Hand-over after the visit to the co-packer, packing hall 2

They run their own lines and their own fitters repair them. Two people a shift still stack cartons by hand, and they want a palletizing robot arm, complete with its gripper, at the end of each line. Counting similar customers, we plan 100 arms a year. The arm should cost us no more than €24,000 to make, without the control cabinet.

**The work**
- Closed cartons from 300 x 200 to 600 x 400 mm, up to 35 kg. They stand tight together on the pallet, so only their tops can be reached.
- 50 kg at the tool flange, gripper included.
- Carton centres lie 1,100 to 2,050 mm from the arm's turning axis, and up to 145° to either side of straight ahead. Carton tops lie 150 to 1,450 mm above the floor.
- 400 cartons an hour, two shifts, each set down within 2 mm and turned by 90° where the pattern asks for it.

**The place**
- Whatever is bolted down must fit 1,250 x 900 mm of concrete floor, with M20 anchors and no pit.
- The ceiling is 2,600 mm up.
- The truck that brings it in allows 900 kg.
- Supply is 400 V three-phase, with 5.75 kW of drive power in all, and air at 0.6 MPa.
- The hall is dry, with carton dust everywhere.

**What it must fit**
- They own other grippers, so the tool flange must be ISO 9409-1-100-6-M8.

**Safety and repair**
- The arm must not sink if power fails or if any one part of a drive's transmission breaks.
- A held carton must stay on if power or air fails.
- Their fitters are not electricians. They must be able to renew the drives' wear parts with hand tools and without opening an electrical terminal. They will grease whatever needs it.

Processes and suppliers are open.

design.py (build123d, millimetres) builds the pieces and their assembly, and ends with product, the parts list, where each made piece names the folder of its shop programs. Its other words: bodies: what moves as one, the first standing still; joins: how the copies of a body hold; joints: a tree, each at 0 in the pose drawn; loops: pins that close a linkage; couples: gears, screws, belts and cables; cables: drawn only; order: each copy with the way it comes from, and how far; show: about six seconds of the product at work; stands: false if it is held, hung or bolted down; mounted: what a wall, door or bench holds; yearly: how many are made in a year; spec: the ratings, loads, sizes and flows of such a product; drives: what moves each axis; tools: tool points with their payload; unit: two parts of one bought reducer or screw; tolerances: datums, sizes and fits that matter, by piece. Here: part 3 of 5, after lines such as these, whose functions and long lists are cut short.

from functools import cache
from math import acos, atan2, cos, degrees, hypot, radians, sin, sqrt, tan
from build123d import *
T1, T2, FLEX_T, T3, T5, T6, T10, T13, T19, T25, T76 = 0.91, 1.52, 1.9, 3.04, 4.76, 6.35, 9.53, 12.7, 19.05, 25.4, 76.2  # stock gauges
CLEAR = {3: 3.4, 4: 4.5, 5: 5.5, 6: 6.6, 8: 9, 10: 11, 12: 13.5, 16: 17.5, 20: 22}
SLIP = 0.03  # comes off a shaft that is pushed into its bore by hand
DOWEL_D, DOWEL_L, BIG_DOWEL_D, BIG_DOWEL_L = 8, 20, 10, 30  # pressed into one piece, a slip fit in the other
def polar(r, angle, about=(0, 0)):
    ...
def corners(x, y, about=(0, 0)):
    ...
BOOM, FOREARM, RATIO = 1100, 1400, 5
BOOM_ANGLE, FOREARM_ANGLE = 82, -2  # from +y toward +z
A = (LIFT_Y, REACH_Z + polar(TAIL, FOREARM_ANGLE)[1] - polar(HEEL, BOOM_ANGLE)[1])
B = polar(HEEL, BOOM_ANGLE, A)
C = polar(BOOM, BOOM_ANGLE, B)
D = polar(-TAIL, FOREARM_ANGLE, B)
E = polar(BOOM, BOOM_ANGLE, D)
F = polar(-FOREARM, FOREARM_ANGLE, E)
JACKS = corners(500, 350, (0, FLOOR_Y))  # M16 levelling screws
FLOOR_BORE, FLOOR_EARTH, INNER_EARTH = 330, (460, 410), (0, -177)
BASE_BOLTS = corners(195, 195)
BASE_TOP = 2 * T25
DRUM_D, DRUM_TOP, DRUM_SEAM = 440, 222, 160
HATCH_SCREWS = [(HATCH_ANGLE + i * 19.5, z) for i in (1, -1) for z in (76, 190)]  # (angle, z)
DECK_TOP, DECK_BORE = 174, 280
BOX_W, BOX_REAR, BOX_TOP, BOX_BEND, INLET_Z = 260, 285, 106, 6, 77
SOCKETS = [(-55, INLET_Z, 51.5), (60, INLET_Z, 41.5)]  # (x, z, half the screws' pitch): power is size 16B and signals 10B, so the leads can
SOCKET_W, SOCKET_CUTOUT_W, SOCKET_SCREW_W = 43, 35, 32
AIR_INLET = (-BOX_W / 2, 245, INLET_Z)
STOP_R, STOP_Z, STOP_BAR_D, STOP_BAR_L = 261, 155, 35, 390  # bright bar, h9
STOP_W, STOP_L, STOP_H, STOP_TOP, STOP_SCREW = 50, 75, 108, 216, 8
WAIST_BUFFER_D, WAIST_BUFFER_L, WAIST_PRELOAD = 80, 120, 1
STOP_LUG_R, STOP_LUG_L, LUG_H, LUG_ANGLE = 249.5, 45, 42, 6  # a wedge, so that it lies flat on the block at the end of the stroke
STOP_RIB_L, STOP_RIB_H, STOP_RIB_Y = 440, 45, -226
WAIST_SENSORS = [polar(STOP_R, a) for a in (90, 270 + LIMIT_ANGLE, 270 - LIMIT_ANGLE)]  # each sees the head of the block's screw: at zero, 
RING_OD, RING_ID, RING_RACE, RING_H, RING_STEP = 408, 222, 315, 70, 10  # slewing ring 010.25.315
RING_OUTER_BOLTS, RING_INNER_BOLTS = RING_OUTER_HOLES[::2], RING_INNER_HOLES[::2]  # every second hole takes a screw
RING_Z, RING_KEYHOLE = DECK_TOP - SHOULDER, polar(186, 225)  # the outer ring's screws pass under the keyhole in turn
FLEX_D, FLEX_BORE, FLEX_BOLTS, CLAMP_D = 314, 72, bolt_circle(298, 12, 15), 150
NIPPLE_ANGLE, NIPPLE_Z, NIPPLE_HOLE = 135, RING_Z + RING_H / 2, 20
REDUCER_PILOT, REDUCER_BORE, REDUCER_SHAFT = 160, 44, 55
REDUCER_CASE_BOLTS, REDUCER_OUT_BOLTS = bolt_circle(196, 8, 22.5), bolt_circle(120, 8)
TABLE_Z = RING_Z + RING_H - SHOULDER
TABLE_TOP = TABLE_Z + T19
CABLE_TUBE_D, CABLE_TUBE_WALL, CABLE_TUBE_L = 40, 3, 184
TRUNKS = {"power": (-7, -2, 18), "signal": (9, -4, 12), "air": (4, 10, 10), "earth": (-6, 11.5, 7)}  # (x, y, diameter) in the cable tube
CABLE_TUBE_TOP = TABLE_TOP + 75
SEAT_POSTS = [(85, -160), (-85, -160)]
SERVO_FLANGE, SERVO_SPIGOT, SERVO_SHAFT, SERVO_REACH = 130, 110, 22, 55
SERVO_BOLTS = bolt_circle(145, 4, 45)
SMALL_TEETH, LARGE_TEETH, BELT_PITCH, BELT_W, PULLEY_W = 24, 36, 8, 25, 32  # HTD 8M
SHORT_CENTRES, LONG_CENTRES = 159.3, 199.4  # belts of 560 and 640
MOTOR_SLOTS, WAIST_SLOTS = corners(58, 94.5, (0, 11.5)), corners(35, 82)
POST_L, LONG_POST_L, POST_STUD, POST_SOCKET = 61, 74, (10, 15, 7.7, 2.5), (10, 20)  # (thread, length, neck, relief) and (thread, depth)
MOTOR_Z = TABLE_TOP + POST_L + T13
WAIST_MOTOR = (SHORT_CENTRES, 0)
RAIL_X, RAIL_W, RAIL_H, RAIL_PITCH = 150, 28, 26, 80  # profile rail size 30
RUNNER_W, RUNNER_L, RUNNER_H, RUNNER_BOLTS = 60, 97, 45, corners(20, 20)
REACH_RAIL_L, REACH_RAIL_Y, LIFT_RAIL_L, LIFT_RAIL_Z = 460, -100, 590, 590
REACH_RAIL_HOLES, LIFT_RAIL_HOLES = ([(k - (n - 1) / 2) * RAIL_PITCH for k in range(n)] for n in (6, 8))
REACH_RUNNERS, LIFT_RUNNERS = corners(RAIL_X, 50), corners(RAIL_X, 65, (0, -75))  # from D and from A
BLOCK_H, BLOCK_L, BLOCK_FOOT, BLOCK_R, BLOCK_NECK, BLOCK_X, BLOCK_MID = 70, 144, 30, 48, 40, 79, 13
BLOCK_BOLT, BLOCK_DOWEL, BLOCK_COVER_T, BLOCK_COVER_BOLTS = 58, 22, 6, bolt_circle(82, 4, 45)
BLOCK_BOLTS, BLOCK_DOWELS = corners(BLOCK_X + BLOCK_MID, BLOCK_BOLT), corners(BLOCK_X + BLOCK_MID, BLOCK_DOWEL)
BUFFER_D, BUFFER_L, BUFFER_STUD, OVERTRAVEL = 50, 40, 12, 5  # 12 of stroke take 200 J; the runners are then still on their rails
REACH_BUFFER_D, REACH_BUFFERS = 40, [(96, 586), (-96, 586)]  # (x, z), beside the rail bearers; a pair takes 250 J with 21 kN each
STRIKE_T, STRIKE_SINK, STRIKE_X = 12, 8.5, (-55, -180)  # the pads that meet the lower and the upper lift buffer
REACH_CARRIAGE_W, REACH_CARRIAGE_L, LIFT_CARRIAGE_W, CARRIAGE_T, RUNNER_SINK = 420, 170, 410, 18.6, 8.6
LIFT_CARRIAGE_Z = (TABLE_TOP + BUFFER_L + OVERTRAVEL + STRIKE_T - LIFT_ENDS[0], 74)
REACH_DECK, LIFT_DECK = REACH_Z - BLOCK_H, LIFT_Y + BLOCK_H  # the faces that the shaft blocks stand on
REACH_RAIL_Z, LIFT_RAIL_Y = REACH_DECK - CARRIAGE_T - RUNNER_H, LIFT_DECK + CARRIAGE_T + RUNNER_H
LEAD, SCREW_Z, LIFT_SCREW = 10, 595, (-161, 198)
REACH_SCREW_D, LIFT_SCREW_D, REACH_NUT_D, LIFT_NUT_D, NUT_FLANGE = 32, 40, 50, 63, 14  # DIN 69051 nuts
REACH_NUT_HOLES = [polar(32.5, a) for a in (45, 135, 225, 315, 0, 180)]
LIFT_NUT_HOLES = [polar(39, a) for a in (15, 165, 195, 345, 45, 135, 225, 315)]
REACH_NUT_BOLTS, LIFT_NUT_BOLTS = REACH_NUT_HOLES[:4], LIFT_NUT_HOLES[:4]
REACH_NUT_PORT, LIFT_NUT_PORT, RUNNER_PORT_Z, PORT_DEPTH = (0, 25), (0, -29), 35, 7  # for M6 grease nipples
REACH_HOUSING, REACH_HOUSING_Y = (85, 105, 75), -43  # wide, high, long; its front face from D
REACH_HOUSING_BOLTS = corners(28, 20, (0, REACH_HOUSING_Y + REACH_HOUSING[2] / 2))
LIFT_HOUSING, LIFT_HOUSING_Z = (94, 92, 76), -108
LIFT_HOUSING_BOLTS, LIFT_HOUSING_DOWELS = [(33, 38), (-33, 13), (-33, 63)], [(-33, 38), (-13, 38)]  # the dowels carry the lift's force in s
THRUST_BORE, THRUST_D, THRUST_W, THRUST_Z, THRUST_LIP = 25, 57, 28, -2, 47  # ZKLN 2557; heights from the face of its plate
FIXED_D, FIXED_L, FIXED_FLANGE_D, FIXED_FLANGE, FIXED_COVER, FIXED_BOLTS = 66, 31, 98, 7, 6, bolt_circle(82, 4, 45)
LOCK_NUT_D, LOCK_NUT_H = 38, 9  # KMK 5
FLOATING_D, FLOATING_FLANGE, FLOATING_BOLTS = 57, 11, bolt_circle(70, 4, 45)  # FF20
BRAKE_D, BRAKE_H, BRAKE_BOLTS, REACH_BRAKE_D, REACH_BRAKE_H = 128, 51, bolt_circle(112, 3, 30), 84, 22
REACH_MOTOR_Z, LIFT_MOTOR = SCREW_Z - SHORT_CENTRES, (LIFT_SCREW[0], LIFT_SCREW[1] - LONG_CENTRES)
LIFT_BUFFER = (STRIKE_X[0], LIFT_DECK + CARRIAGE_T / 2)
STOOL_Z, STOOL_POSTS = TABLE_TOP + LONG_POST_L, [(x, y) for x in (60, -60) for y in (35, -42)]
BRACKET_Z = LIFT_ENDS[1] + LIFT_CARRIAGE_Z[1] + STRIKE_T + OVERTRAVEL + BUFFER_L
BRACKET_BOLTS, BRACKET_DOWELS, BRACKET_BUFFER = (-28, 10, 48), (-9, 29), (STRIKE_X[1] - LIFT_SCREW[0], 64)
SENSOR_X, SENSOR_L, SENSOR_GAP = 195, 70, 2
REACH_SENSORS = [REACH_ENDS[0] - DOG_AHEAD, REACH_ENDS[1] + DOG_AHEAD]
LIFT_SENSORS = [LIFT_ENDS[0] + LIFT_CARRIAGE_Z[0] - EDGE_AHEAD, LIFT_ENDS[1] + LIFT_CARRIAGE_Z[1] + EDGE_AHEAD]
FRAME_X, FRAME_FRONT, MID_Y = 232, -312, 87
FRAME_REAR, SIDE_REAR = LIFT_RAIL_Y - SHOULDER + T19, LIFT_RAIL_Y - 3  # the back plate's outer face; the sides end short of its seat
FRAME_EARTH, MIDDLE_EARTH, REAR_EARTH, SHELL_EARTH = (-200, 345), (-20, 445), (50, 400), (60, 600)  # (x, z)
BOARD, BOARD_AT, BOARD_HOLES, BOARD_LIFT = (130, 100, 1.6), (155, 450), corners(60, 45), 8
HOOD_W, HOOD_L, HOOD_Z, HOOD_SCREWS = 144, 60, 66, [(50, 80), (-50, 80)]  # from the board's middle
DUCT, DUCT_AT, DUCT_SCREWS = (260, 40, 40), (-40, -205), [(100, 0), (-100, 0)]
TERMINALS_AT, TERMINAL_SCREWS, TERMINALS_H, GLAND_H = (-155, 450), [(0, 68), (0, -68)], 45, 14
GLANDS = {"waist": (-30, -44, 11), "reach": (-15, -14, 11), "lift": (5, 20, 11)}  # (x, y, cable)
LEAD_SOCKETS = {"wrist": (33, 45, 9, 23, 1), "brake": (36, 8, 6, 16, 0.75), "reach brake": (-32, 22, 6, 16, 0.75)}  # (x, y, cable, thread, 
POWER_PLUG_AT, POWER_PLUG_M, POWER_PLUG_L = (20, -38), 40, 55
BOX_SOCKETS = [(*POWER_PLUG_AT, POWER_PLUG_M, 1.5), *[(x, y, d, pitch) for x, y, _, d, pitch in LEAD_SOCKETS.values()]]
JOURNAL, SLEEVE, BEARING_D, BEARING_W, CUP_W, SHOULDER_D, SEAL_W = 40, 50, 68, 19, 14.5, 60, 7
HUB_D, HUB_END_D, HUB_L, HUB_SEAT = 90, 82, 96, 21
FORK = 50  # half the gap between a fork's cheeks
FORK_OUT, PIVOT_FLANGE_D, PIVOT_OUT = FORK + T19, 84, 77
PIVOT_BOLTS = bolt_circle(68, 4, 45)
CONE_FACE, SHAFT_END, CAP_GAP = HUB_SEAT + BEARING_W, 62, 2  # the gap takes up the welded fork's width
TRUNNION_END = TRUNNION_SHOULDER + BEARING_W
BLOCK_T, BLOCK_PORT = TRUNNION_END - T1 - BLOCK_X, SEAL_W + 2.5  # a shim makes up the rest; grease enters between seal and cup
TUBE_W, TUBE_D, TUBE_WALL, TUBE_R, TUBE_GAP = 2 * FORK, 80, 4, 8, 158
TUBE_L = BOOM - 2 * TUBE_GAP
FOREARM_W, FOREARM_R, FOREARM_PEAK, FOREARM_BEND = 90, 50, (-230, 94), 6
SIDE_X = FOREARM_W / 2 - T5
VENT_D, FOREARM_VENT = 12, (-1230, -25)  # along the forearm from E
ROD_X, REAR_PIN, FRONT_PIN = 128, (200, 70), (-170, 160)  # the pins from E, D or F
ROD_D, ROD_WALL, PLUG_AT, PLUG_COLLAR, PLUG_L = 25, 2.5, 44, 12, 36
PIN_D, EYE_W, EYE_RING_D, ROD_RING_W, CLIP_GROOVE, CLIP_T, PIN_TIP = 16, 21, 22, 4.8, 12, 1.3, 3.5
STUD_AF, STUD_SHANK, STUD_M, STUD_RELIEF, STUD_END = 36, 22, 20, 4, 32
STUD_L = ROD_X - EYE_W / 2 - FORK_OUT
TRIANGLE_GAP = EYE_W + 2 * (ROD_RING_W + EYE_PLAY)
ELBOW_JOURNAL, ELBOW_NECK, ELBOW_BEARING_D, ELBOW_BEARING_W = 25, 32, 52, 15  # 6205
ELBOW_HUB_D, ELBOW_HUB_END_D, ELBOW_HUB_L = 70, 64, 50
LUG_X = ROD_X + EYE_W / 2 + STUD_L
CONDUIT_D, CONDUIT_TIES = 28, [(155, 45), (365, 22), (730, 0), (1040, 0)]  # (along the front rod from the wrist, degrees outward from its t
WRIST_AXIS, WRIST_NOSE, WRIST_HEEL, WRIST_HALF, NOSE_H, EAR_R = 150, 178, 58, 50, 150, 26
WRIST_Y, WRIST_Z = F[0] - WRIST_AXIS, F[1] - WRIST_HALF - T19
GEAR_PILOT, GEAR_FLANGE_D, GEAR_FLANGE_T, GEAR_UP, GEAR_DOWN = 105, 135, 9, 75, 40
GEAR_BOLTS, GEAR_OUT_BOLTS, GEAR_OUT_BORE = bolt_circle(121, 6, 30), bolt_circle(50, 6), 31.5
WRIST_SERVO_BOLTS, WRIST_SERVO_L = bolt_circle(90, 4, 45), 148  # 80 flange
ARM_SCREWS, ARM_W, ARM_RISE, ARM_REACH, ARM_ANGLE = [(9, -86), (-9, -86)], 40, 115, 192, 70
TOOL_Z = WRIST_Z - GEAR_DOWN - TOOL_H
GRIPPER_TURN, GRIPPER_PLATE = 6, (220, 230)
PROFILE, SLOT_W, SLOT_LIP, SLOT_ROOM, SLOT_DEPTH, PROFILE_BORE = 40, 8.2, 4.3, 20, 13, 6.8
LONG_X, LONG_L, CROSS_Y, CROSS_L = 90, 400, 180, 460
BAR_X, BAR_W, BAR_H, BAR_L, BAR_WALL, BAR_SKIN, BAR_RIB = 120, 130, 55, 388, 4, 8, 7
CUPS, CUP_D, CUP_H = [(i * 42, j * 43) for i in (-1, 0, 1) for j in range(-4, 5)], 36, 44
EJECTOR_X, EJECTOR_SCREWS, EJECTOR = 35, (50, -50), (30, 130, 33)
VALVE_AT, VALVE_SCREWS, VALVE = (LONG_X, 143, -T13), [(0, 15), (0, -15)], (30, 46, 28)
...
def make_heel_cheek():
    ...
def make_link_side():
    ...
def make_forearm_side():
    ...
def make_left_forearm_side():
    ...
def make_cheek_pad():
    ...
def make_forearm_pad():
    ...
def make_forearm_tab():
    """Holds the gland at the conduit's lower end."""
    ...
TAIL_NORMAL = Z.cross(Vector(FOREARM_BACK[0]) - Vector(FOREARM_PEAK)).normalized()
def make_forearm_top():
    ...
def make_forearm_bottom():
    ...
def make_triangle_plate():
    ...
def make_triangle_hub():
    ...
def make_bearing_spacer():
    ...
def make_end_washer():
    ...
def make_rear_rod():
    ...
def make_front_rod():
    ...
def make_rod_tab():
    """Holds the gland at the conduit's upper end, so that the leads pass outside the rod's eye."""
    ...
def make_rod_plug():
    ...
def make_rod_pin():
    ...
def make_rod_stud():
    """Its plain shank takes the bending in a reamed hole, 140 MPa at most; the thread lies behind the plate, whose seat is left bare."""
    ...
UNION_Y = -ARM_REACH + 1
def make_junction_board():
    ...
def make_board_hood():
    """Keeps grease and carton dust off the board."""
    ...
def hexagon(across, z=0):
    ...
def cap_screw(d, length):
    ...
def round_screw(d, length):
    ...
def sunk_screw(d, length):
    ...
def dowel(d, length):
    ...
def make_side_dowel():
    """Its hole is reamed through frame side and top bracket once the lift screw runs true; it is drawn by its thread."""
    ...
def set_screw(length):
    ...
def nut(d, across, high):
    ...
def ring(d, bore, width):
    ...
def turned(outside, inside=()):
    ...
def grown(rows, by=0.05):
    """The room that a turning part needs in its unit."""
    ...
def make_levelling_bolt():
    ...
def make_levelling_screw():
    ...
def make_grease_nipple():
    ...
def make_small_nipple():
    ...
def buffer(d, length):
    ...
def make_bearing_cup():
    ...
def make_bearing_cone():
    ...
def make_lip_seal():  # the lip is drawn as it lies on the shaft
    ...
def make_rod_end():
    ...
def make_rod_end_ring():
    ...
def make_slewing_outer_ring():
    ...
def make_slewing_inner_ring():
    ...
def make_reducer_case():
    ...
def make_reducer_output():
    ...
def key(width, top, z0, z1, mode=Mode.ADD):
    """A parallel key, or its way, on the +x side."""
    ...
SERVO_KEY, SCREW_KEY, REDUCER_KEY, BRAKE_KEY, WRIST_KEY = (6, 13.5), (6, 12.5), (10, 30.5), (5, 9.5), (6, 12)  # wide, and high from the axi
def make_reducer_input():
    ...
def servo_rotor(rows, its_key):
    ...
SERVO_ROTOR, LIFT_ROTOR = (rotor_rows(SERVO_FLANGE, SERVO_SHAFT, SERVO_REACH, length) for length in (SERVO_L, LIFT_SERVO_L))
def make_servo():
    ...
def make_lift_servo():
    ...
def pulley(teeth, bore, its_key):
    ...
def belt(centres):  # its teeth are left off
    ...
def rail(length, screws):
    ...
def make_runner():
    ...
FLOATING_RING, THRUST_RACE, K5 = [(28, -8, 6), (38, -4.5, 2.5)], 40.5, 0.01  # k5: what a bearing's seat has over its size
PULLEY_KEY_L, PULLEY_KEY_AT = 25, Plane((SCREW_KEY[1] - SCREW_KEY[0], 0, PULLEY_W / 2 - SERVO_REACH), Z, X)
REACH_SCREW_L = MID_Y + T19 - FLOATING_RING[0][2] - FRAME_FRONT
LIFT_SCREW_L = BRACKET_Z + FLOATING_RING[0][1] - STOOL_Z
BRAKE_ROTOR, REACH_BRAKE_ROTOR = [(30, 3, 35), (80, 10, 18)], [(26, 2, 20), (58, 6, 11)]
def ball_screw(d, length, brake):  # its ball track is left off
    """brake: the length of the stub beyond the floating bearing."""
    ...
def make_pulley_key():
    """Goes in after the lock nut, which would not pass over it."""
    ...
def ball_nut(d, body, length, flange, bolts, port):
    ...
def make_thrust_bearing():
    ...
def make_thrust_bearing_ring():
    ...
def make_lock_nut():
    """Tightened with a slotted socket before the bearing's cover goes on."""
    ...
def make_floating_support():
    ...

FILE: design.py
def screw_brake(d, high, rotor, bolts):
    with BuildPart() as part:
        Cylinder(d / 2, high, align=UP)
        revolve(steps(*grown(rotor, 0.2), (rotor[0][0] + 0.4, 0, high)), mode=Mode.SUBTRACT)
        holes(CLEAR[6], bolts)
    return part.part


def brake_disc(rotor):
    with BuildPart() as part:
        add(turned(rotor, [(15, 0, BRAKE_H)]))
        key(BRAKE_KEY[0], BRAKE_KEY[1] + 0.1, 0, BRAKE_H, Mode.SUBTRACT)
    return part.part


GEAR_CARRIER = [(76, -GEAR_DOWN, 30), (88, -28, -14)]
GEAR_SUN = [(14, 10, GEAR_UP - 40), (34, GEAR_UP - 40, GEAR_UP - 6), (44, GEAR_UP - 32, GEAR_UP - 22)]


def make_wrist_gear_case():
    with BuildPart() as part:
        revolve(steps((95, 6 - GEAR_DOWN, GEAR_UP - 30), (GEAR_FLANGE_D, -GEAR_FLANGE_T, 0), (GEAR_PILOT - SLIP, 0, 12)))
        with BuildSketch(level(GEAR_UP)):
            RectangleRounded(80, 80, 12)
        extrude(amount=-30)
        revolve(steps(*grown(GEAR_CARRIER + GEAR_SUN), (70, GEAR_UP - 6, GEAR_UP)), mode=Mode.SUBTRACT)
        holes(CLEAR[6], GEAR_BOLTS)
        holes(5, WRIST_SERVO_BOLTS, 14, level(GEAR_UP))
    return part.part


def make_wrist_gear_output():
    with BuildPart() as part:
        add(turned(GEAR_CARRIER, [*grown(GEAR_SUN), (GEAR_OUT_BORE, -GEAR_DOWN, 6 - GEAR_DOWN)]))
        holes(6, GEAR_OUT_BOLTS, 12, level(-GEAR_DOWN))
    return part.part


def make_wrist_gear_input():
    with BuildPart() as part:
        add(turned(GEAR_SUN, [(19, GEAR_UP - 36, GEAR_UP)]))
        key(WRIST_KEY[0], WRIST_KEY[1] + 0.1, GEAR_UP - 36, GEAR_UP, Mode.SUBTRACT)
    return part.part


# ================================================================ bought electrics and pneumatics
def connector(half):
    """half: from its middle to its screws."""
    with BuildPart() as part:
        with BuildSketch():
            RectangleRounded(2 * half + 10, SOCKET_W, 4)
        extrude(amount=5)
        Box(2 * half - 10, SOCKET_W, 29, align=UP)
        Box(2 * half - 20, SOCKET_CUTOUT_W - 3, 20, align=DOWN)
        with Locations((0, 0, 29)):
            Box(2 * half - 18, SOCKET_CUTOUT_W, 14, align=DOWN, mode=Mode.SUBTRACT)
        holes(CLEAR[4], corners(half, SOCKET_SCREW_W / 2))
    return part.part


def make_cable_duct():  # its fingers are left off
    length, w, h = DUCT
    with BuildPart() as part:
        extrude(Plane.YZ * bent([(-w / 2, h), (-w / 2, 0), (w / 2, 0), (w / 2, h)], 1.5, 0.5), length / 2, both=True)
        holes(CLEAR[5], DUCT_SCREWS)
    return part.part


def make_air_union():
    with BuildPart() as part:
        extrude(hexagon(24), 6)
        revolve(steps((20, -20, 0), (17, -26, 26)))
        holes(10, [(0, 0)])
    return part.part


COUPLING_D, COUPLING_L = 28, 96


def make_air_coupling():
    with BuildPart() as part:
        Cylinder(9, COUPLING_L)
        extrude(hexagon(COUPLING_D), 25, both=True)
        holes(10, [(0, 0)])
    return part.part


def make_terminal_box():
    with BuildPart() as part:
        with BuildSketch():
            RectangleRounded(100, 120, 6)
        extrude(amount=TERMINALS_H)
        Box(20, 150, 4, align=UP)
        holes(CLEAR[5], TERMINAL_SCREWS)
        for x, y, d in GLANDS.values():
            extrude(Pos(x, y) * hexagon(d + 11, TERMINALS_H), GLAND_H)
            holes(d + 0.2, [(x, y)], GLAND_H, level(TERMINALS_H + GLAND_H))
        for x, y, d, _ in BOX_SOCKETS:
            with Locations((x, y, TERMINALS_H)):
                Cylinder(d / 2, GLAND_H, align=UP)
    return part.part


def make_power_plug():
    """With this plug, the board's, the earth lug and the hose union undone and the seat plate lifted, a new waist belt passes over the trunks."""
    return turned([(POWER_PLUG_M + 6, 2, 24), (30, 24, POWER_PLUG_L)], [(POWER_PLUG_M, 0, GLAND_H), (TRUNKS["power"][2] - LEAD_GRIP, POWER_PLUG_L - 20, POWER_PLUG_L)])


def lead_plug(lead):
    """Lets a fitter renew a screw's brake or the wrist motor's cable with the terminal box shut."""
    _, _, d, m, _ = LEAD_SOCKETS[lead]
    return turned([(m + 4, 2, 24), (m, 24, POWER_PLUG_L)], [(m, 0, GLAND_H), (d - LEAD_GRIP, POWER_PLUG_L - 20, POWER_PLUG_L)])


LUG_T, LUG_L, LOCK_WASHER_T = 1.6, 28, 0.7


def make_earth_lug():
    with BuildPart() as part:
        with BuildSketch():
            Circle(6)
            Rectangle(14, 9, align=(Align.MIN, Align.CENTER))
        extrude(amount=LUG_T)
        with BuildSketch(Plane.YZ.offset(12)), Locations((0, 4.5)):
            RectangleRounded(9, 9, 4)
        extrude(amount=LUG_L - 12)
        holes(6.4, [(0, 0)])
    return part.part


def make_vent_cap():
    with BuildPart() as part:
        revolve(steps((VENT_D + 5, 0, 1.5), (VENT_D, -T5, 0), (VENT_D + 1, -T5 - 2, -T5)))
        chamfer(rims(part, (VENT_D + 5, 1.5), (VENT_D + 1, -T5 - 2)), 1)
        Cylinder(VENT_D / 2 - 1.5, T5 + 2, align=DOWN, mode=Mode.SUBTRACT)
    return part.part


def make_cable_grommet():
    with BuildPart() as part:
        revolve(steps((CABLE_TUBE_D - 2 * CABLE_TUBE_WALL + 0.4, -15, 0), (CABLE_TUBE_D, 0, 2)))
        for x, y, d in TRUNKS.values():
            holes(d + 0.3, [(x, y)])
    return part.part


def make_tube_bush():
    """Keeps the twisting trunks off the cable tube's lower edge."""
    bore = CABLE_TUBE_D - 2 * CABLE_TUBE_WALL - 0.4
    with BuildPart() as part:
        revolve(steps((CABLE_TUBE_D + 3, -3, 8)))
        revolve(steps((CABLE_TUBE_D - 1, 0, 8), (bore, -3, 0)), mode=Mode.SUBTRACT)
        fillet(rims(part, (bore, -3)), 2.5)
    return part.part


def make_release_button():
    with BuildPart() as part:
        revolve(steps((22, -22, 0), (38, 0, 24)))
        holes(30, [(0, 0)], 5, level(24))
    return part.part


def saddle(leads, pitch=0):  # its two halves are drawn as one
    low, high = min(-6, *[y - 7 for y, _ in leads]), max(pitch + 6, *[y + 5 for y, _ in leads])
    with BuildPart() as part:
        with Locations((0, (low + high) / 2)):
            Box(SADDLE_W, high - low, SADDLE_H, align=UP)
        for y, d in leads:
            holes(d - LEAD_GRIP, [(y, SADDLE_H / 2)], on=Plane.YZ)
        holes(CLEAR[4], saddle_holes([(0, 0, 0)], pitch))
    return part.part


def trunk_clamp(trunk):  # its two halves are drawn as one
    with BuildPart() as part:
        Box(*TRUNK_CLAMP)
        holes(TRUNKS[trunk][2] - LEAD_GRIP, [(0, 0)], on=Plane.XZ)
        holes(CLEAR[6], TRUNK_CLAMP_SCREWS)
    return part.part


def make_hose_union():
    axis = (HOSE_UNION_Y, HOSE_UNION_D / 2)
    with BuildPart() as part:
        with BuildSketch(Plane.YZ), Locations(axis):
            Circle(HOSE_UNION_D / 2 - 0.5)
        extrude(amount=HOSE_UNION_L / 2, both=True)
        with Locations((0, HOSE_UNION_Y / 2)):
            Box(SADDLE_W, 10 - HOSE_UNION_Y, SADDLE_H, align=UP)
        holes(HOSE_LEAD[1], [axis], on=Plane.YZ)
        holes(CLEAR[4], [(0, 0)])
    return part.part


CONDUIT_LEADS = {"motor": (0, 5), "encoder": (-4, -4), "gripper": (4, -4)}  # off its middle

def make_conduit_gland():
    with BuildPart() as part:
        extrude(hexagon(FITTING_D - 2), 8)
        revolve(steps((FITTING_M, -FITTING_STUD, 0), (FITTING_D, 8, FITTING_L)))
        holes(CONDUIT_D, [(0, 0)], FITTING_L - 12, level(FITTING_L))
        for lead, at in CONDUIT_LEADS.items():
            holes(ARM_LEADS[lead][1] - LEAD_GRIP, [at])
    return part.part


CONDUIT_UP = (ROD_D + CONDUIT_D) / 2 + 0.5


def make_conduit_tie():
    circles = ((0, 0), ROD_D / 2), ((0, CONDUIT_UP), CONDUIT_D / 2 + 0.3)
    with BuildPart() as part:
        extrude(wrapped(*[(at, r + 1.5) for at, r in circles]), 4.5, both=True)
        extrude(wrapped(*circles), 5, both=True, mode=Mode.SUBTRACT)
    return part.part


@cache
def slot_nut(d):
    with BuildPart() as part:
        extrude(outline(mirrored([(5.3, -7), (9, -2.5), (9, 0), (3.9, 0), (3.9, 3)]), Plane.XZ), 10, both=True)
        holes(d, [(0, 0)])
    return part.part


def make_profile_cap():
    with BuildPart() as part:
        with BuildSketch():
            RectangleRounded(PROFILE, PROFILE, 3)
        extrude(amount=3)
        Cylinder(PROFILE_BORE / 2 - 0.04, 10, align=DOWN)
    return part.part


def make_suction_cup():
    r = CUP_D / 2
    with BuildPart() as part:
        revolve(outline([(2.5, BAR_SKIN), (4, BAR_SKIN), (4, 0), (7, 0), (7, -10), (r - 1, -17), (r - 1, -19), (10, -24), (r, -29), (r, -31), (11, -36),
                         (r, 1 - CUP_H), (r, -CUP_H), (r - 2, -CUP_H), (7, -36), (7, -20), (2.5, -14)], Plane.XZ))
    return part.part


def make_ejector():
    with BuildPart() as part:
        Box(*EJECTOR, align=UP)
        chamfer(part.edges().filter_by(Axis.Y).group_by(Axis.Z)[-1], 4)
        holes(CLEAR[5], [(0, y) for y in EJECTOR_SCREWS])
        holes(12, [(0, 0)], 20)
    return part.part


def make_valve():
    with BuildPart() as part:
        Box(*VALVE, align=UP)
        fillet(part.edges().filter_by(Axis.Z), 3)
        holes(CLEAR[4], VALVE_SCREWS)
    return part.part


# ================================================================ places
def spot(at, z=Z, x=None):
    return Location(Plane(Vector(at), x_dir=x, z_dir=z))


def limb(pivot, angle=0, x=0):
    """At a pivot, with x along a link and z along the pivot."""
    return spot((x, *pivot), X, (0, *polar(1, angle)))


def across(y, x=0, z=0):
    """For an upright plate with its rear face at y."""
    return spot((x, y, z), -Y, X)


def on(place, points, z=0, flip=False):
    return [place * Pos(*p, z) * (FLIP if flip else Location()) for p in points]


def seated(place, saddles, z=0, flip=False):
    return [place * Pos(x, y, z) * Rot(0, 0, angle) * (FLIP if flip else Location()) for x, y, angle in saddles]


def both(place, z):
    return [place * Pos(0, 0, z), place * FLIP * Pos(0, 0, z)]


WORLD, FLIP, TURN_BACK, SIDES = Location(), Rot(180, 0, 0), Rot(0, 0, 180), (1, -1)
DECK, TABLE, STOP = Pos(0, 0, RING_Z), Pos(0, 0, TABLE_Z), limb((STOP_R, STOP_Z))
SOCKET_PLACES = [spot((x, BOX_REAR, z), Y, -X) for x, z, _ in SOCKETS]
FRONT_PLATE, MIDDLE_PLATE, BACK_PLATE = across(FRAME_FRONT + T19), across(MID_Y + T19), across(FRAME_REAR)
WAIST_SERVO, LIFT_SERVO = (spot((*at, MOTOR_Z), Z, -Y) for at in (WAIST_MOTOR, LIFT_MOTOR))
REACH_SERVO = spot((0, FRAME_FRONT, REACH_MOTOR_Z), Y, -X)
SERVOS = [WAIST_SERVO, REACH_SERVO, LIFT_SERVO]
REACH_SPINDLE, LIFT_SPINDLE = spot((0, FRAME_FRONT, SCREW_Z), Y, -X), Pos(*LIFT_SCREW, STOOL_Z)
SPINDLES, WAIST_INPUT = [REACH_SPINDLE, LIFT_SPINDLE], spot((0, 0, MOTOR_Z), Z, -Y)
AT_PULLEY, AT_BELT = Pos(0, 0, -SERVO_REACH), Pos(0, 0, PULLEY_W / 2 - SERVO_REACH)
TOP_BRACKET = Pos(*LIFT_SCREW, BRACKET_Z)
FLOATING = [across(MID_Y + T19, 0, SCREW_Z), TOP_BRACKET]
REACH_BRAKE, LIFT_BRAKE = spot((0, MID_Y + T19 + FLOATING_FLANGE, SCREW_Z), Y, -X), TOP_BRACKET * Pos(0, 0, T25)
REACH_RAILS = [spot((s * RAIL_X, REACH_RAIL_Y, REACH_RAIL_Z), Z, Y) for s in SIDES]
LIFT_RAILS = [spot((s * RAIL_X, LIFT_RAIL_Y, LIFT_RAIL_Z), -Y, Z) for s in SIDES]
REACH_CARRIAGE, LIFT_CARRIAGE = Pos(0, D[0], REACH_DECK - CARRIAGE_T), across(LIFT_DECK + CARRIAGE_T, 0, A[1])
RUNNERS = [carriage * Pos(*at, -RUNNER_H) * Rot(0, 0, 90 * end) for carriage, places in ((REACH_CARRIAGE, REACH_RUNNERS), (LIFT_CARRIAGE, LIFT_RUNNERS))
           for at, end in zip(places, 2 * SIDES)]  # their grease nipples point outward
STRIKES = [spot((x, LIFT_BUFFER[1], A[1] + edge), Z * edge) for x, edge in zip(STRIKE_X, LIFT_CARRIAGE_Z)]
REACH_NUT = spot((0, D[0] + REACH_HOUSING_Y + REACH_HOUSING[2], SCREW_Z), Y, -X)
LIFT_NUT = Pos(*LIFT_SCREW, A[1] + LIFT_HOUSING_Z + LIFT_HOUSING[2])
BLOCKS = [spot((s * BLOCK_X, *D), X * -s, Y * -s) for s in SIDES] + [spot((s * BLOCK_X, *A), X * -s, Z * -s) for s in SIDES]
BLOCK_COVERS = [block * Pos(0, 0, BLOCK_X - TRUNNION_END) * FLIP for block in BLOCKS]
AT_A, AT_B, AT_C, AT_D = (limb(p, BOOM_ANGLE) for p in (A, B, C, D))
AT_E, AT_F = limb(E, BOOM_ANGLE), limb(F)
LINK, ARM = limb(D, FOREARM_ANGLE), limb(E, FOREARM_ANGLE)
HUBS = [AT_B, AT_D, limb(C, FOREARM_ANGLE), ARM * Rot(0, 0, X.get_angle(TAIL_NORMAL)), limb(F, 150)]  # x points at each one's grease nipple
BEARINGS = [p for hub in HUBS for p in both(hub, HUB_SEAT)] + [block * Pos(0, 0, BLOCK_X - TRUNNION_END) for block in BLOCKS]
SHAFTS = [AT_B, AT_C, AT_F, AT_D, AT_A, AT_E * FLIP]
TUBES = [AT_D * Pos(TUBE_GAP, 0, 0), AT_B * Pos(TUBE_GAP, 0, 0)]
TRIANGLE = limb(E, 0, ROD_X)
REAR_ROD, FRONT_ROD = limb(moved([REAR_PIN], D)[0], BOOM_ANGLE, ROD_X), limb(moved([FRONT_PIN], F)[0], FOREARM_ANGLE, ROD_X)
EYES = [REAR_ROD, REAR_ROD * Pos(BOOM, 0, 0) * TURN_BACK, FRONT_ROD, FRONT_ROD * Pos(FOREARM, 0, 0) * TURN_BACK]
ALONG_X = Rot(0, 90, 0)
NIPPLES = [*[hub * Pos(HUB_D / 2, 0, 0) * ALONG_X for hub in HUBS], *[block * spot((0, BLOCK_R, -BLOCK_PORT), Y) for block in BLOCKS],
           *[runner * Pos(RUNNER_L / 2, 0, RUNNER_PORT_Z) * ALONG_X for runner in RUNNERS], REACH_NUT * Pos(*REACH_NUT_PORT, NUT_FLANGE), LIFT_NUT * Pos(*LIFT_NUT_PORT, NUT_FLANGE)]
PINS = on(TRIANGLE, [REAR_PIN, FRONT_PIN], TRIANGLE_GAP / 2 + T6, flip=True)
STUDS = [REAR_ROD * Pos(0, 0, EYE_W / 2) * FLIP, FRONT_ROD * Pos(0, 0, -EYE_W / 2)]
WRIST, WRIST_SERVO = Pos(0, WRIST_Y, WRIST_Z), spot((0, WRIST_Y, WRIST_Z + GEAR_UP), Z, Y)
UNIONS = [spot(AIR_INLET, -X, Y), WRIST * Pos(0, UNION_Y, ARM_RISE)]
GRIPPER = Pos(0, WRIST_Y, TOOL_Z) * Rot(0, 0, GRIPPER_TURN)
LONGS = [GRIPPER * spot((s * LONG_X, 0, LONG_Z), -Y, X) for s in SIDES]
CROSSES = [GRIPPER * spot((0, s * CROSS_Y, CROSS_Z), X, Y) for s in SIDES]
BARS = [GRIPPER * spot((s * BAR_X, 0, BAR_Z), Y * -s, X * s) for s in SIDES]
BAR_ENDS = [p for bar in BARS for p in both(bar, BAR_L / 2)]
EJECTORS = [GRIPPER * Pos(s * (BAR_X + EJECTOR_X), 0, BAR_Z + BAR_H / 2) for s in SIDES]
BOARD_PLACE, TERMINALS = (spot((x, FRAME_FRONT + T19, z), Y, -X) for x, z in (BOARD_AT, TERMINALS_AT))
SENSOR_BAR_Z, DOG_Z = REACH_RAIL_Z - 10, REACH_DECK - CARRIAGE_T - 8
SENSORS = [*on(WORLD, WAIST_SENSORS, STOP_TOP + STOP_SCREW + SENSOR_GAP), *[Pos(-SENSOR_X, y, DOG_Z - SENSOR_GAP) * FLIP for y in REACH_SENSORS],
           *[spot((SENSOR_X, LIFT_DECK + CARRIAGE_T + SENSOR_GAP, z), Y) for z in LIFT_SENSORS]]
DUCT_PLACE = Pos(*DUCT_AT, TABLE_TOP)
COUPLING = spot((-466, -96, T25 + COUPLING_D / 2), Y, X)
BUTTON_PLACE = spot((SHELL_X, *BUTTON), X)
LEFT_SIDE, NOSE, VALVE_PLACE = limb((0, 0), 0, -FRAME_X), Pos(0, F[0] - WRIST_NOSE, WRIST_Z + T19), GRIPPER * Pos(VALVE_AT)
POWER_PLUG, TRUNK_GRIPS = TERMINALS * Pos(*POWER_PLUG_AT, TERMINALS_H), {trunk: Pos(x, CLAMP_BAR_Y, INLET_Z) for trunk, x in TRUNK_CLAMP_X.items()}
LEAD_PLUGS = {lead: TERMINALS * Pos(x, y, TERMINALS_H) for lead, (x, y, *_) in LEAD_SOCKETS.items()}
ARM_GRIPS = [*seated(LEFT_SIDE, [FRAME_SADDLE]), *seated(TUBES[0], BOOM_SADDLES, -FORK, True), *seated(AT_D, CHEEK_PADS, -PAD_X, True), *seated(ARM, [FOREARM_PAD], -PAD_X, True)]
*NOSE_GRIPS, NOSE_TWIN_GRIP = (NOSE * spot((*polar(FORK_OUT, a), z), polar(1, a), polar(1, a + 90)) for a, z in (*NOSE_SADDLES, NOSE_TWIN))
TWIN_GRIPS = [NOSE_TWIN_GRIP, *[place * spot(polar(NECK_SADDLE_R, a), Z * -s, polar(s, a - 90)) for place, a, s in zip((WRIST, GRIPPER), NECK_SADDLE_ANGLES, SIDES)]]
HOSE_GRIPS, HOSE_UNIONS = seated(ARM, HOSE_SADDLES, -FOREARM_W / 2, True), seated(LEFT_SIDE, [FRAME_UNION]) + seated(ARM, [FOREARM_UNION], -FOREARM_W / 2, True)
TABLE_GRIPS, BACK_GRIPS = seated(TABLE, TABLE_SADDLES, T19), seated(BACK_PLATE, BACK_SADDLES, flip=True)
BRAKE_GRIPS, EARTH_GRIPS = seated(LEFT_SIDE, BRAKE_SADDLES) + seated(MIDDLE_PLATE, [MIDDLE_SADDLE], flip=True), seated(WORLD, [FLOOR_SADDLE], T25)
TIES = [FRONT_ROD * spot((x, 0, 0), X, -Z) * Rot(0, 0, roll) for x, roll in CONDUIT_TIES]
FITTINGS = [ARM * spot((*FOREARM_TAB, -FOREARM_W / 2 - FOREARM_TAB_OUT), Y, X), TIES[0] * Pos(0, ROD_TAB_OUT, ROD_TAB_X - CONDUIT_TIES[0][0] + T5)]
EARTHS = [spot((*FLOOR_EARTH, T25), Z, -Y), spot((*INNER_EARTH, T25), Z, X), spot((MIDDLE_EARTH[0], MID_Y, MIDDLE_EARTH[1]), -Y, -Z),
          spot((FRAME_EARTH[0], FRAME_FRONT + T19, FRAME_EARTH[1]), Y, Z), *[spot((s * REAR_EARTH[0], FRAME_REAR, REAR_EARTH[1]), Y, Z) for s in SIDES]]
SHELL_EARTHS = [spot((s * SHELL_EARTH[0], SHELL_REAR - T2, SHELL_EARTH[1]), -Y, -Z) for s in SIDES]

if __name__ == "__main__":
    cheek_piece, tail_cheek, heel_cheek, hub, rod_stud = make_cheek(), make_tail_cheek(), make_heel_cheek(), make_hub(), make_rod_stud()
    small_pulley, screw_pulley = pulley(SMALL_TEETH, SERVO_SHAFT, SERVO_KEY), pulley(LARGE_TEETH, 20, SCREW_KEY)
    runner, big_dowel = make_runner(), dowel(BIG_DOWEL_D, BIG_DOWEL_L)
    short_belt, rotor, pivot_cap_piece = belt(SHORT_CENTRES), servo_rotor(SERVO_ROTOR, SERVO_KEY), make_pivot_cap()

    def each(places, piece):
        return [place * piece for place in places]

    def grub(places, its_key, length):
        return each([p * AT_BELT * Pos(its_key[1] + length, 0, 0) * ALONG_X for p in places], set_screw(length))

    def saddle_screws(places, pitch=0):
        return each([p for place in places for p in on(place, saddle_holes([(0, 0, 0)], pitch), SADDLE_H)], round_screw(4, 20))

    assembly = Compound(children=[
        make_floor_plate(),  # Floor plate-1
        Pos(*JACKS[0], 140) * make_levelling_screw(),  # Levelling screw-1
        *each(on(WORLD, JACKS[1:], 40), make_levelling_bolt()),  # Levelling bolt
        *each(on(WORLD, JACKS, T25), nut(16, 24, 8)),  # Levelling nut
        COUPLING * make_air_coupling(),  # Air coupling-1
        Pos(0, 0, T25) * make_base_plate(),  # Base plate-1
        *each(on(WORLD, BASE_BOLTS, BASE_TOP), cap_screw(20, 50)),  # Base screw
        make_drum(),  # Drum-1
        make_hatch(),  # Hatch-1
        *each([spot((*polar(DRUM_D / 2 + T2, a), z), (*polar(1, a), 0)) for a, z in HATCH_SCREWS], round_screw(6, 8)),  # Hatch screw
        Pos(0, 0, DECK_TOP - T25) * make_deck(),  # Deck-1
        Pos(0, 0, CLAMP_BAR_Z) * make_clamp_bar(),  # Clamp bar-1
        TRUNK_GRIPS["power"] * trunk_clamp("power"),  # Power clamp-1
        TRUNK_GRIPS["signal"] * trunk_clamp("signal"),  # Signal clamp-1
        TRUNK_GRIPS["air"] * trunk_clamp("air"),  # Hose clamp-1
        *each([p for grip in TRUNK_GRIPS.values() for p in on(grip, TRUNK_CLAMP_SCREWS, -TRUNK_CLAMP[2] / 2, flip=True)], cap_screw(6, 40)),  # Clamp screw
        make_box_wall(),  # Box wall-1
        *each([Pos(0, 0, z) for z in (BASE_TOP, BOX_TOP - T5)], make_box_lid()),  # Box lid
        *each([Pos(0, 0, STOP_Z) * Rot(0, a, 0) for a in (0, 180)], make_stop_bracket()),  # Stop bracket
        STOP * make_stop_block(),  # Stop block-1
        STOP * make_stop_bar(),  # Stop bar-1
        Pos(0, STOP_R, STOP_TOP) * cap_screw(STOP_SCREW, 60),  # Stop screw-1
        SOCKET_PLACES[0] * connector(SOCKETS[0][2]),  # Connector-1
        SOCKET_PLACES[1] * connector(SOCKETS[1][2]),  # Signal connector-1
        *each([p for s, (_, _, half) in zip(SOCKET_PLACES, SOCKETS) for p in on(s, corners(half, SOCKET_SCREW_W / 2), 5)], cap_screw(4, 10)),  # Connector screw
        *each(UNIONS, make_air_union()),  # Air union
        UNIONS[1] * Pos(0, 0, -T5 - 5) * nut(20, 24, 5),  # Union nut-1
        DECK * make_slewing_outer_ring(),  # Slewing outer ring-1
        DECK * make_slewing_inner_ring(),  # Slewing inner ring-1
        spot((*polar(RING_OD / 2, NIPPLE_ANGLE), NIPPLE_Z), (*polar(1, NIPPLE_ANGLE), 0)) * make_grease_nipple(),  # Grease nipple-1
        *each(on(DECK, RING_OUTER_BOLTS, RING_H - RING_STEP - 17), cap_screw(16, 65)),  # Outer ring screw
        *each(on(TABLE, RING_INNER_BOLTS, T19), cap_screw(16, 50)),  # Inner ring screw
        DECK * make_reducer_case(),  # Reducer case-1
        DECK * make_reducer_output(),  # Reducer output-1
        DECK * Rot(0, 0, -90) * make_reducer_input(),  # Reducer input-1
        DECK * make_flex_plate(),  # Flex plate-1
        *each(on(DECK, FLEX_BOLTS), cap_screw(8, 20)),  # Flex plate screw
        DECK * Pos(0, 0, -FLEX_T) * make_clamp_ring(),  # Clamp ring-1
        *each(on(DECK, REDUCER_OUT_BOLTS, -FLEX_T - T13, flip=True), cap_screw(12, 35)),  # Reducer output screw
        *each(on(TABLE, REDUCER_CASE_BOLTS, T19), cap_screw(10, 35)),  # Reducer case screw
        TABLE * make_turntable(),  # Turntable-1
        Pos(0, -STOP_LUG_R, TABLE_Z) * make_stop_lug(),  # Stop lug-1
        across(STOP_RIB_Y, 0, TABLE_TOP) * make_stop_rib(),  # Stop rib-1
        *each([limb((0, 0), 0, x) for x in (FRAME_X, -FRAME_X - T10)], make_frame_side()),  # Frame side
        *each([spot((x, LIFT_RAIL_Y, z), Y, Z) for x, z in BACK_DOWELS], make_back_bar()),  # Back bar
        BACK_PLATE * make_back_plate(),  # Back plate-1
        *each(on(BACK_PLATE, BACK_BOLTS, flip=True), cap_screw(10, 35)),  # Back plate screw
        *each(on(BACK_PLATE, BACK_DOWELS + BRACKET_BACK_DOWELS, 1), big_dowel),  # Back plate dowel
        FRONT_PLATE * make_front_plate(),  # Front plate-1
        MIDDLE_PLATE * make_middle_plate(),  # Middle plate-1
        *each(REACH_RAILS, make_rail_bearer()),  # Rail bearer
        *each([Pos(FRAME_X, SIDE_REAR, CAP_Z), Pos(-FRAME_X, SIDE_REAR, CAP_Z + T19) * Rot(0, 180, 0)], make_column_cap()),  # Column cap
        Pos(-SENSOR_X, 0, SENSOR_BAR_Z) * make_sensor_bar(),  # Sensor bar-1
        *each(REACH_RAILS, rail(REACH_RAIL_L, REACH_RAIL_HOLES)),  # Reach rail
        *each(LIFT_RAILS, rail(LIFT_RAIL_L, LIFT_RAIL_HOLES)),  # Lift rail
        *each([r * Pos(x, 0, RAIL_H - 12) for r in REACH_RAILS for x in REACH_RAIL_HOLES], cap_screw(8, 30)),  # Reach rail screw
        *each([r * Pos(x, 0, RAIL_H - 12) for r in LIFT_RAILS for x in LIFT_RAIL_HOLES], cap_screw(8, 30)),  # Lift rail screw
        *each(RUNNERS[:4], runner),  # Reach runner
        *each(RUNNERS[4:], runner),  # Lift runner
        REACH_CARRIAGE * make_reach_carriage(),  # Reach carriage-1
        limb(D, 0, LUG_X) * make_rod_lug(),  # Rod lug-1
        *each([REACH_CARRIAGE * Pos(x, 0, 0) for x, _ in REACH_BUFFERS], make_reach_striker()),  # Reach striker
        REACH_CARRIAGE * Pos(-SENSOR_X, 0, 0) * FLIP * cap_screw(8, 16),  # Sensor dog-1
        LIFT_CARRIAGE * make_lift_carriage(),  # Lift carriage-1
        *each(STRIKES, make_strike_pad()),  # Strike pad
        *each([p * Pos(0, 0, STRIKE_T - STRIKE_SINK) for p in STRIKES], cap_screw(8, 16)),  # Strike pad screw
        *each(on(REACH_CARRIAGE, runner_holes(REACH_RUNNERS), CARRIAGE_T), cap_screw(8, 30)),  # Reach runner screw
        *each(on(LIFT_CARRIAGE, runner_holes(LIFT_RUNNERS), CARRIAGE_T - RUNNER_SINK), cap_screw(8, 20)),  # Lift runner screw
        REACH_SPINDLE * ball_screw(REACH_SCREW_D, REACH_SCREW_L, 21),  # Reach ball screw-1
        LIFT_SPINDLE * ball_screw(LIFT_SCREW_D, LIFT_SCREW_L, 39),  # Lift ball screw-1
        REACH_NUT * ball_nut(REACH_SCREW_D, REACH_NUT_D, 76, 80, REACH_NUT_HOLES, REACH_NUT_PORT),  # Reach ball nut-1
        LIFT_NUT * ball_nut(LIFT_SCREW_D, LIFT_NUT_D, 79, 93, LIFT_NUT_HOLES, LIFT_NUT_PORT),  # Lift ball nut-1
        REACH_NUT * Pos(0, 0, -REACH_HOUSING[2]) * make_reach_nut_housing(),  # Reach nut housing-1
        LIFT_NUT * Pos(0, 0, -LIFT_HOUSING[2]) * make_lift_nut_housing(),  # Lift nut housing-1
        *each(on(REACH_NUT, REACH_NUT_BOLTS, NUT_FLANGE) + on(LIFT_NUT, LIFT_NUT_BOLTS, NUT_FLANGE), cap_screw(8, 30)),  # Nut screw
        *each(on(REACH_CARRIAGE, REACH_HOUSING_BOLTS, CARRIAGE_T), cap_screw(10, 35)),  # Reach housing screw
        *each(on(LIFT_CARRIAGE, moved(LIFT_HOUSING_BOLTS, (LIFT_SCREW[0], LIFT_HOUSING_Z)), flip=True), cap_screw(10, 30)),  # Lift housing screw
        *each(on(LIFT_CARRIAGE, moved(LIFT_HOUSING_DOWELS, (LIFT_SCREW[0], LIFT_HOUSING_Z))), big_dowel),  # Lift housing dowel
        *each(SPINDLES, make_bearing_housing()),  # Bearing housing
        *each([s * Pos(0, 0, THRUST_Z) for s in SPINDLES], make_thrust_bearing()),  # Thrust bearing
        *each([s * Pos(0, 0, THRUST_Z) for s in SPINDLES], make_thrust_bearing_ring()),  # Thrust bearing ring
        *each([s * Pos(0, 0, THRUST_Z - LOCK_NUT_H) for s in SPINDLES], make_lock_nut()),  # Lock nut
        *each([s * PULLEY_KEY_AT.location for s in SPINDLES], make_pulley_key()),  # Pulley key
        *each(SPINDLES, make_bearing_cover()),  # Bearing cover
        *each([p for s in SPINDLES for p in on(s, FIXED_BOLTS, -FIXED_FLANGE - FIXED_COVER, flip=True)], cap_screw(8, 30)),  # Bearing cover screw
        *each(FLOATING, make_floating_support()),  # Floating support
        *each(FLOATING, turned(FLOATING_RING, [(20, -10, 10)])),  # Floating support ring
        *each(on(TOP_BRACKET, FLOATING_BOLTS, -FLOATING_FLANGE, flip=True), cap_screw(6, 20)),  # Floating support screw
        REACH_BRAKE * screw_brake(REACH_BRAKE_D, REACH_BRAKE_H, REACH_BRAKE_ROTOR, FLOATING_BOLTS),  # Reach brake-1
        REACH_BRAKE * brake_disc(REACH_BRAKE_ROTOR),  # Reach brake disc-1
        *each(on(REACH_BRAKE, FLOATING_BOLTS, REACH_BRAKE_H), cap_screw(6, 45)),  # Reach brake screw
        LIFT_SPINDLE * make_screw_stool(),  # Screw stool-1
        *each(on(TABLE, LONG_POSTS, T19), make_long_post()),  # Long post

        *each(on(LIFT_SPINDLE, STOOL_POSTS, T19), cap_screw(10, 35)),  # Stool screw
        TOP_BRACKET * make_top_bracket(),  # Top bracket-1
        *each(on(BACK_PLATE, BRACKET_BACK_BOLTS, flip=True), cap_screw(12, 40)),  # Bracket screw
        *each(on(LEFT_SIDE, SIDE_DOWELS, -T10), make_side_dowel()),  # Side dowel
        LIFT_BRAKE * screw_brake(BRAKE_D, BRAKE_H, BRAKE_ROTOR, BRAKE_BOLTS),  # Screw brake-1
        LIFT_BRAKE * brake_disc(BRAKE_ROTOR),  # Brake disc-1
        *each(on(LIFT_BRAKE, BRAKE_BOLTS, BRAKE_H), cap_screw(6, 60)),  # Brake screw
        *each(on(TABLE, POSTS, T19), make_post()),  # Post
        Pos(*WAIST_MOTOR, MOTOR_Z - T13) * make_waist_motor_plate(),  # Waist motor plate-1
        *each([REACH_SERVO * Pos(0, 0, -T13), Pos(*LIFT_MOTOR, MOTOR_Z - T13)], make_motor_plate()),  # Motor plate
        *each(on(WORLD, POSTS[:8], MOTOR_Z) + on(REACH_SERVO, MOTOR_SLOTS, -T13, flip=True), ring(20, 10.5, 2)),  # Motor plate washer
        *each(on(WORLD, POSTS[:8], MOTOR_Z + 2), cap_screw(10, 30)),  # Post screw
        *each(on(REACH_SERVO, MOTOR_SLOTS, -T13 - 2, flip=True), cap_screw(10, 30)),  # Motor plate screw
        *each(SERVOS[:2], make_servo()),  # Servo
        *each(SERVOS[:2], rotor),  # Servo rotor
        LIFT_SERVO * make_lift_servo(),  # Lift servo-1
        LIFT_SERVO * servo_rotor(LIFT_ROTOR, SERVO_KEY),  # Lift servo rotor-1
        *each([p for s in SERVOS for p in on(s, SERVO_BOLTS, 13)], cap_screw(8, 25)),  # Servo screw
        *each([s * AT_PULLEY for s in SERVOS], small_pulley),  # Motor pulley
        *each([s * AT_PULLEY for s in SPINDLES], screw_pulley),  # Screw pulley
        WAIST_INPUT * AT_PULLEY * pulley(LARGE_TEETH, REDUCER_SHAFT, REDUCER_KEY),  # Reducer pulley-1
        *grub(SERVOS, SERVO_KEY, 12),  # Motor pulley screw
        *grub(SPINDLES, SCREW_KEY, 25),  # Screw pulley screw
        *grub([WAIST_INPUT], REDUCER_KEY, 10),  # Reducer pulley screw
        *each([Pos(0, 0, MOTOR_Z) * AT_BELT, REACH_SPINDLE * AT_BELT * Rot(0, 0, -90)], short_belt),  # Belt
        LIFT_SPINDLE * AT_BELT * Rot(0, 0, -90) * belt(LONG_CENTRES),  # Lift belt-1
        Pos(0, 0, TABLE_TOP + POST_L) * make_seat_plate(),  # Seat plate-1
        Pos(0, 0, CABLE_TUBE_TOP) * make_cable_tube(),  # Cable tube-1
        Pos(0, 0, CABLE_TUBE_TOP) * make_cable_grommet(),  # Cable grommet-1
        Pos(0, 0, CABLE_TUBE_TOP - CABLE_TUBE_L) * make_tube_bush(),  # Tube bush-1
        *each(on(TABLE, SEAT_POSTS, T19 + POST_L + T6), cap_screw(10, 20)),  # Seat screw
        *each(both(STOP, (STOP_W - WAIST_PRELOAD) / 2), ring(WAIST_BUFFER_D, STOP_BAR_D + 1, WAIST_BUFFER_L)),  # Waist buffer
        *each(on(FRONT_PLATE, REACH_BUFFERS, flip=True) + on(MIDDLE_PLATE, REACH_BUFFERS, T19), buffer(REACH_BUFFER_D, BUFFER_L)),  # Reach buffer
        *each([Pos(*LIFT_BUFFER, TABLE_TOP), TOP_BRACKET * Pos(*BRACKET_BUFFER) * FLIP], buffer(BUFFER_D, BUFFER_L)),  # Lift buffer
        *each(SENSORS, turned([(12, 0, SENSOR_L)])),  # Sensor
        *each([*on(TABLE, WAIST_SENSORS, T19), *[Pos(-SENSOR_X, y, SENSOR_BAR_Z + T5) for y in REACH_SENSORS], *[spot((SENSOR_X, FRAME_REAR, z), Y) for z in LIFT_SENSORS]], nut(12, 18, 6)),  # Sensor nut
        BOARD_PLACE * Pos(0, 0, BOARD_LIFT) * make_junction_board(),  # Junction board-1
        *each(on(BOARD_PLACE, BOARD_HOLES), ring(6, 3.2, BOARD_LIFT)),  # Board spacer
        *each(on(BOARD_PLACE, BOARD_HOLES, BOARD_LIFT + BOARD[2]), round_screw(3, 16)),  # Board screw
        BOARD_PLACE * make_board_hood(),  # Board hood-1
        *each(on(BOARD_PLACE, HOOD_SCREWS, T2), round_screw(5, 10)),  # Hood screw
        DUCT_PLACE * make_cable_duct(),  # Cable duct-1
        *each(on(DUCT_PLACE, DUCT_SCREWS, 1.5), round_screw(5, 10)),  # Duct screw
        TERMINALS * make_terminal_box(),  # Terminal box-1
        *each(on(TERMINALS, TERMINAL_SCREWS, 4), cap_screw(5, 12)),  # Terminal box screw
        POWER_PLUG * make_power_plug(),  # Power plug-1
        LEAD_PLUGS["wrist"] * lead_plug("wrist"),  # Wrist plug-1
        LEAD_PLUGS["brake"] * lead_plug("brake"),  # Brake plug-1
        LEAD_PLUGS["reach brake"] * lead_plug("reach brake"),  # Reach brake plug-1
        *each(EARTHS + SHELL_EARTHS, ring(11, 6.4, LOCK_WASHER_T)),  # Lock washer
        *each([p * Pos(0, 0, LOCK_WASHER_T) for p in EARTHS + SHELL_EARTHS], make_earth_lug()),  # Earth lug
        *each([p * Pos(0, 0, LUG_T + LOCK_WASHER_T) for p in EARTHS], cap_screw(6, 12)),  # Earth screw
        *each([p * Pos(0, 0, -T2) for p in SHELL_EARTHS], turned([(6, 0, 12)])),  # Earth stud
        *each([p * Pos(0, 0, LUG_T + LOCK_WASHER_T) for p in SHELL_EARTHS], nut(6, 10, 5.2)),  # Earth nut
        *each(BLOCKS, make_shaft_block()),  # Shaft block
        *each([b * spot((s * BLOCK_BOLT, BLOCK_FOOT - BLOCK_H, -BLOCK_MID), Y) for b in BLOCKS for s in SIDES], cap_screw(12, 45)),  # Block screw
        *each([p for carriage in (REACH_CARRIAGE, LIFT_CARRIAGE) for p in on(carriage, BLOCK_DOWELS, CARRIAGE_T + 8 - DOWEL_L)], dowel(DOWEL_D, DOWEL_L)),  # Block dowel
        *each(BLOCK_COVERS, make_block_shim()),  # Block shim
        *each(BLOCK_COVERS, make_block_cover()),  # Block cover
        *each([p for cover in BLOCK_COVERS for p in on(cover, BLOCK_COVER_BOLTS, BLOCK_COVER_T)], sunk_screw(5, 16)),  # Block cover screw
        *each(HUBS, hub),  # Hub
        *each(NIPPLES, make_small_nipple()),  # Small nipple
        *each(BEARINGS, make_bearing_cup()),  # Bearing cup
        *each(BEARINGS, make_bearing_cone()),  # Bearing cone
        *each([p * Pos(0, 0, BEARING_W + 1) for p in BEARINGS], make_lip_seal()),  # Lip seal
        *each(HUBS, make_cone_spacer()),  # Cone spacer
        *each(SHAFTS[:3], make_pivot_shaft()),  # Pivot shaft
        *each(SHAFTS[3:5], make_trunnion_shaft()),  # Trunnion shaft
        SHAFTS[5] * make_elbow_shaft(),  # Elbow shaft-1
        *each([p for s in SHAFTS for p in on(s, PIVOT_BOLTS, -PIVOT_OUT, flip=True)], sunk_screw(6, 25)),  # Flange screw
        *each([AT_B, AT_F, SHAFTS[5]], pivot_cap_piece),  # Pivot cap
        AT_C * pivot_cap_piece,  # Tail cap-1
        *each(SHAFTS[3:5], make_trunnion_cap()),  # Trunnion cap
        *each([s * Pos(0, 0, PIVOT_OUT) for s in (*SHAFTS[:3], SHAFTS[5])], cap_screw(12, 40)),  # Cap screw
        *each([s * Pos(0, 0, TRUNNION_END - 14) for s in SHAFTS[3:5]], cap_screw(12, 55)),  # Trunnion screw
        AT_A * Pos(0, 0, -CONE_FACE) * make_spacer_tube(),  # Spacer tube-1
        *each(TUBES, make_boom_tube()),  # Boom tube
        *each([t * Pos(x, 0, 0) * spot((0, 0, 0), X, Y) for t in TUBES for x in (-T3, TUBE_L)], make_boom_end()),  # Boom end
        *each(both(AT_D, FORK) + both(AT_E * TURN_BACK, FORK), cheek_piece),  # Cheek
        *each(both(AT_C * TURN_BACK, FORK), tail_cheek),  # Tail cheek
        *each(both(AT_A, FORK), heel_cheek),  # Heel cheek
        *each(ARM_GRIPS, saddle(ARM_LEADS.values(), ARM_PITCH)),  # Cable saddle
        *each(NOSE_GRIPS, saddle(NOSE_LEADS.values(), NOSE_PITCH)),  # Nose saddle
        *saddle_screws(ARM_GRIPS, ARM_PITCH),  # Saddle screw
        *saddle_screws(NOSE_GRIPS, NOSE_PITCH),  # Nose saddle screw
        *each(TWIN_GRIPS, saddle([HOSE_LEAD, CABLE_LEAD])),  # Twin saddle
        *saddle_screws(TWIN_GRIPS),  # Twin saddle screw
        *each(HOSE_GRIPS, saddle([HOSE_LEAD])),  # Hose saddle
        *saddle_screws(HOSE_GRIPS),  # Hose saddle screw
        *each(HOSE_UNIONS, make_hose_union()),  # Hose union
        *saddle_screws(HOSE_UNIONS),  # Hose union screw
        *each(TABLE_GRIPS + BACK_GRIPS, saddle(SENSOR_LEADS)),  # Triple saddle
        *saddle_screws(TABLE_GRIPS + BACK_GRIPS),  # Triple saddle screw
        *each(BRAKE_GRIPS, saddle([BRAKE_LEAD])),  # Single saddle
        *saddle_screws(BRAKE_GRIPS),  # Single saddle screw
        *each(EARTH_GRIPS, saddle([CABLE_LEAD])),  # Floor saddle
        *saddle_screws(EARTH_GRIPS),  # Floor saddle screw
        *each(ARM_GRIPS[4:6], make_cheek_pad()),  # Cheek pad
        ARM_GRIPS[6] * make_forearm_pad(),  # Forearm pad-1
        FITTINGS[0] * make_forearm_tab(),  # Forearm tab-1
        FITTINGS[1] * make_rod_tab(),  # Rod tab-1
        *each(FITTINGS, make_conduit_gland()),  # Conduit gland
        *each([p * Pos(0, 0, -T5 - FITTING_NUT) for p in FITTINGS], nut(FITTING_M, 30, FITTING_NUT)),  # Gland nut
        *each(both(LINK, SIDE_X), make_link_side()),  # Link side
        ARM * Pos(0, 0, SIDE_X) * make_forearm_side(),  # Forearm side-1
        ARM * Pos(0, 0, -FOREARM_W / 2) * make_left_forearm_side(),  # Left forearm side-1
        ARM * Pos(*FOREARM_VENT, FOREARM_W / 2) * make_vent_cap(),  # Vent cap-1
        ARM * make_forearm_top(),  # Forearm top-1
        ARM * spot((0, -FOREARM_R, 0), Y, X) * make_forearm_bottom(),  # Forearm bottom-1
        *each([TRIANGLE * Pos(0, 0, z) for z in (TRIANGLE_GAP / 2, -TRIANGLE_GAP / 2 - T6)], make_triangle_plate()),  # Triangle plate
        TRIANGLE * make_triangle_hub(),  # Triangle hub-1
        *each(both(TRIANGLE, ELBOW_HUB_L / 2 - ELBOW_BEARING_W), ring(ELBOW_BEARING_D, 33.8, ELBOW_BEARING_W)),  # Triangle bearing
        *each(both(TRIANGLE, ELBOW_HUB_L / 2 - ELBOW_BEARING_W), ring(33.6, ELBOW_JOURNAL, ELBOW_BEARING_W)),  # Triangle bearing ring
        TRIANGLE * Pos(0, 0, ELBOW_BEARING_W - ELBOW_HUB_L / 2) * make_bearing_spacer(),  # Bearing spacer-1
        TRIANGLE * Pos(0, 0, ELBOW_HUB_L / 2) * make_end_washer(),  # End washer-1
        TRIANGLE * Pos(0, 0, ELBOW_HUB_L / 2 + 5) * cap_screw(10, 25),  # Triangle screw-1
        REAR_ROD * make_rear_rod(),  # Rear rod-1
        FRONT_ROD * make_front_rod(),  # Front rod-1
        *each([e * Pos(PLUG_AT, 0, 0) * ALONG_X for e in EYES], make_rod_plug()),  # Rod plug
        *each([e * Pos(PLUG_AT - 8, 0, 0) * ALONG_X for e in EYES], nut(16, 24, 8)),  # Rod nut
        *each(EYES, make_rod_end()),  # Rod end
        *each(EYES, make_rod_end_ring()),  # Rod end ring
        *each(STUDS, rod_stud),  # Rod stud
        *each([p * Pos(0, 0, -STUD_L - T19 - 10) for p in STUDS], nut(STUD_M, 30, 10)),  # Stud nut
        *each(PINS, make_rod_pin()),  # Rod pin
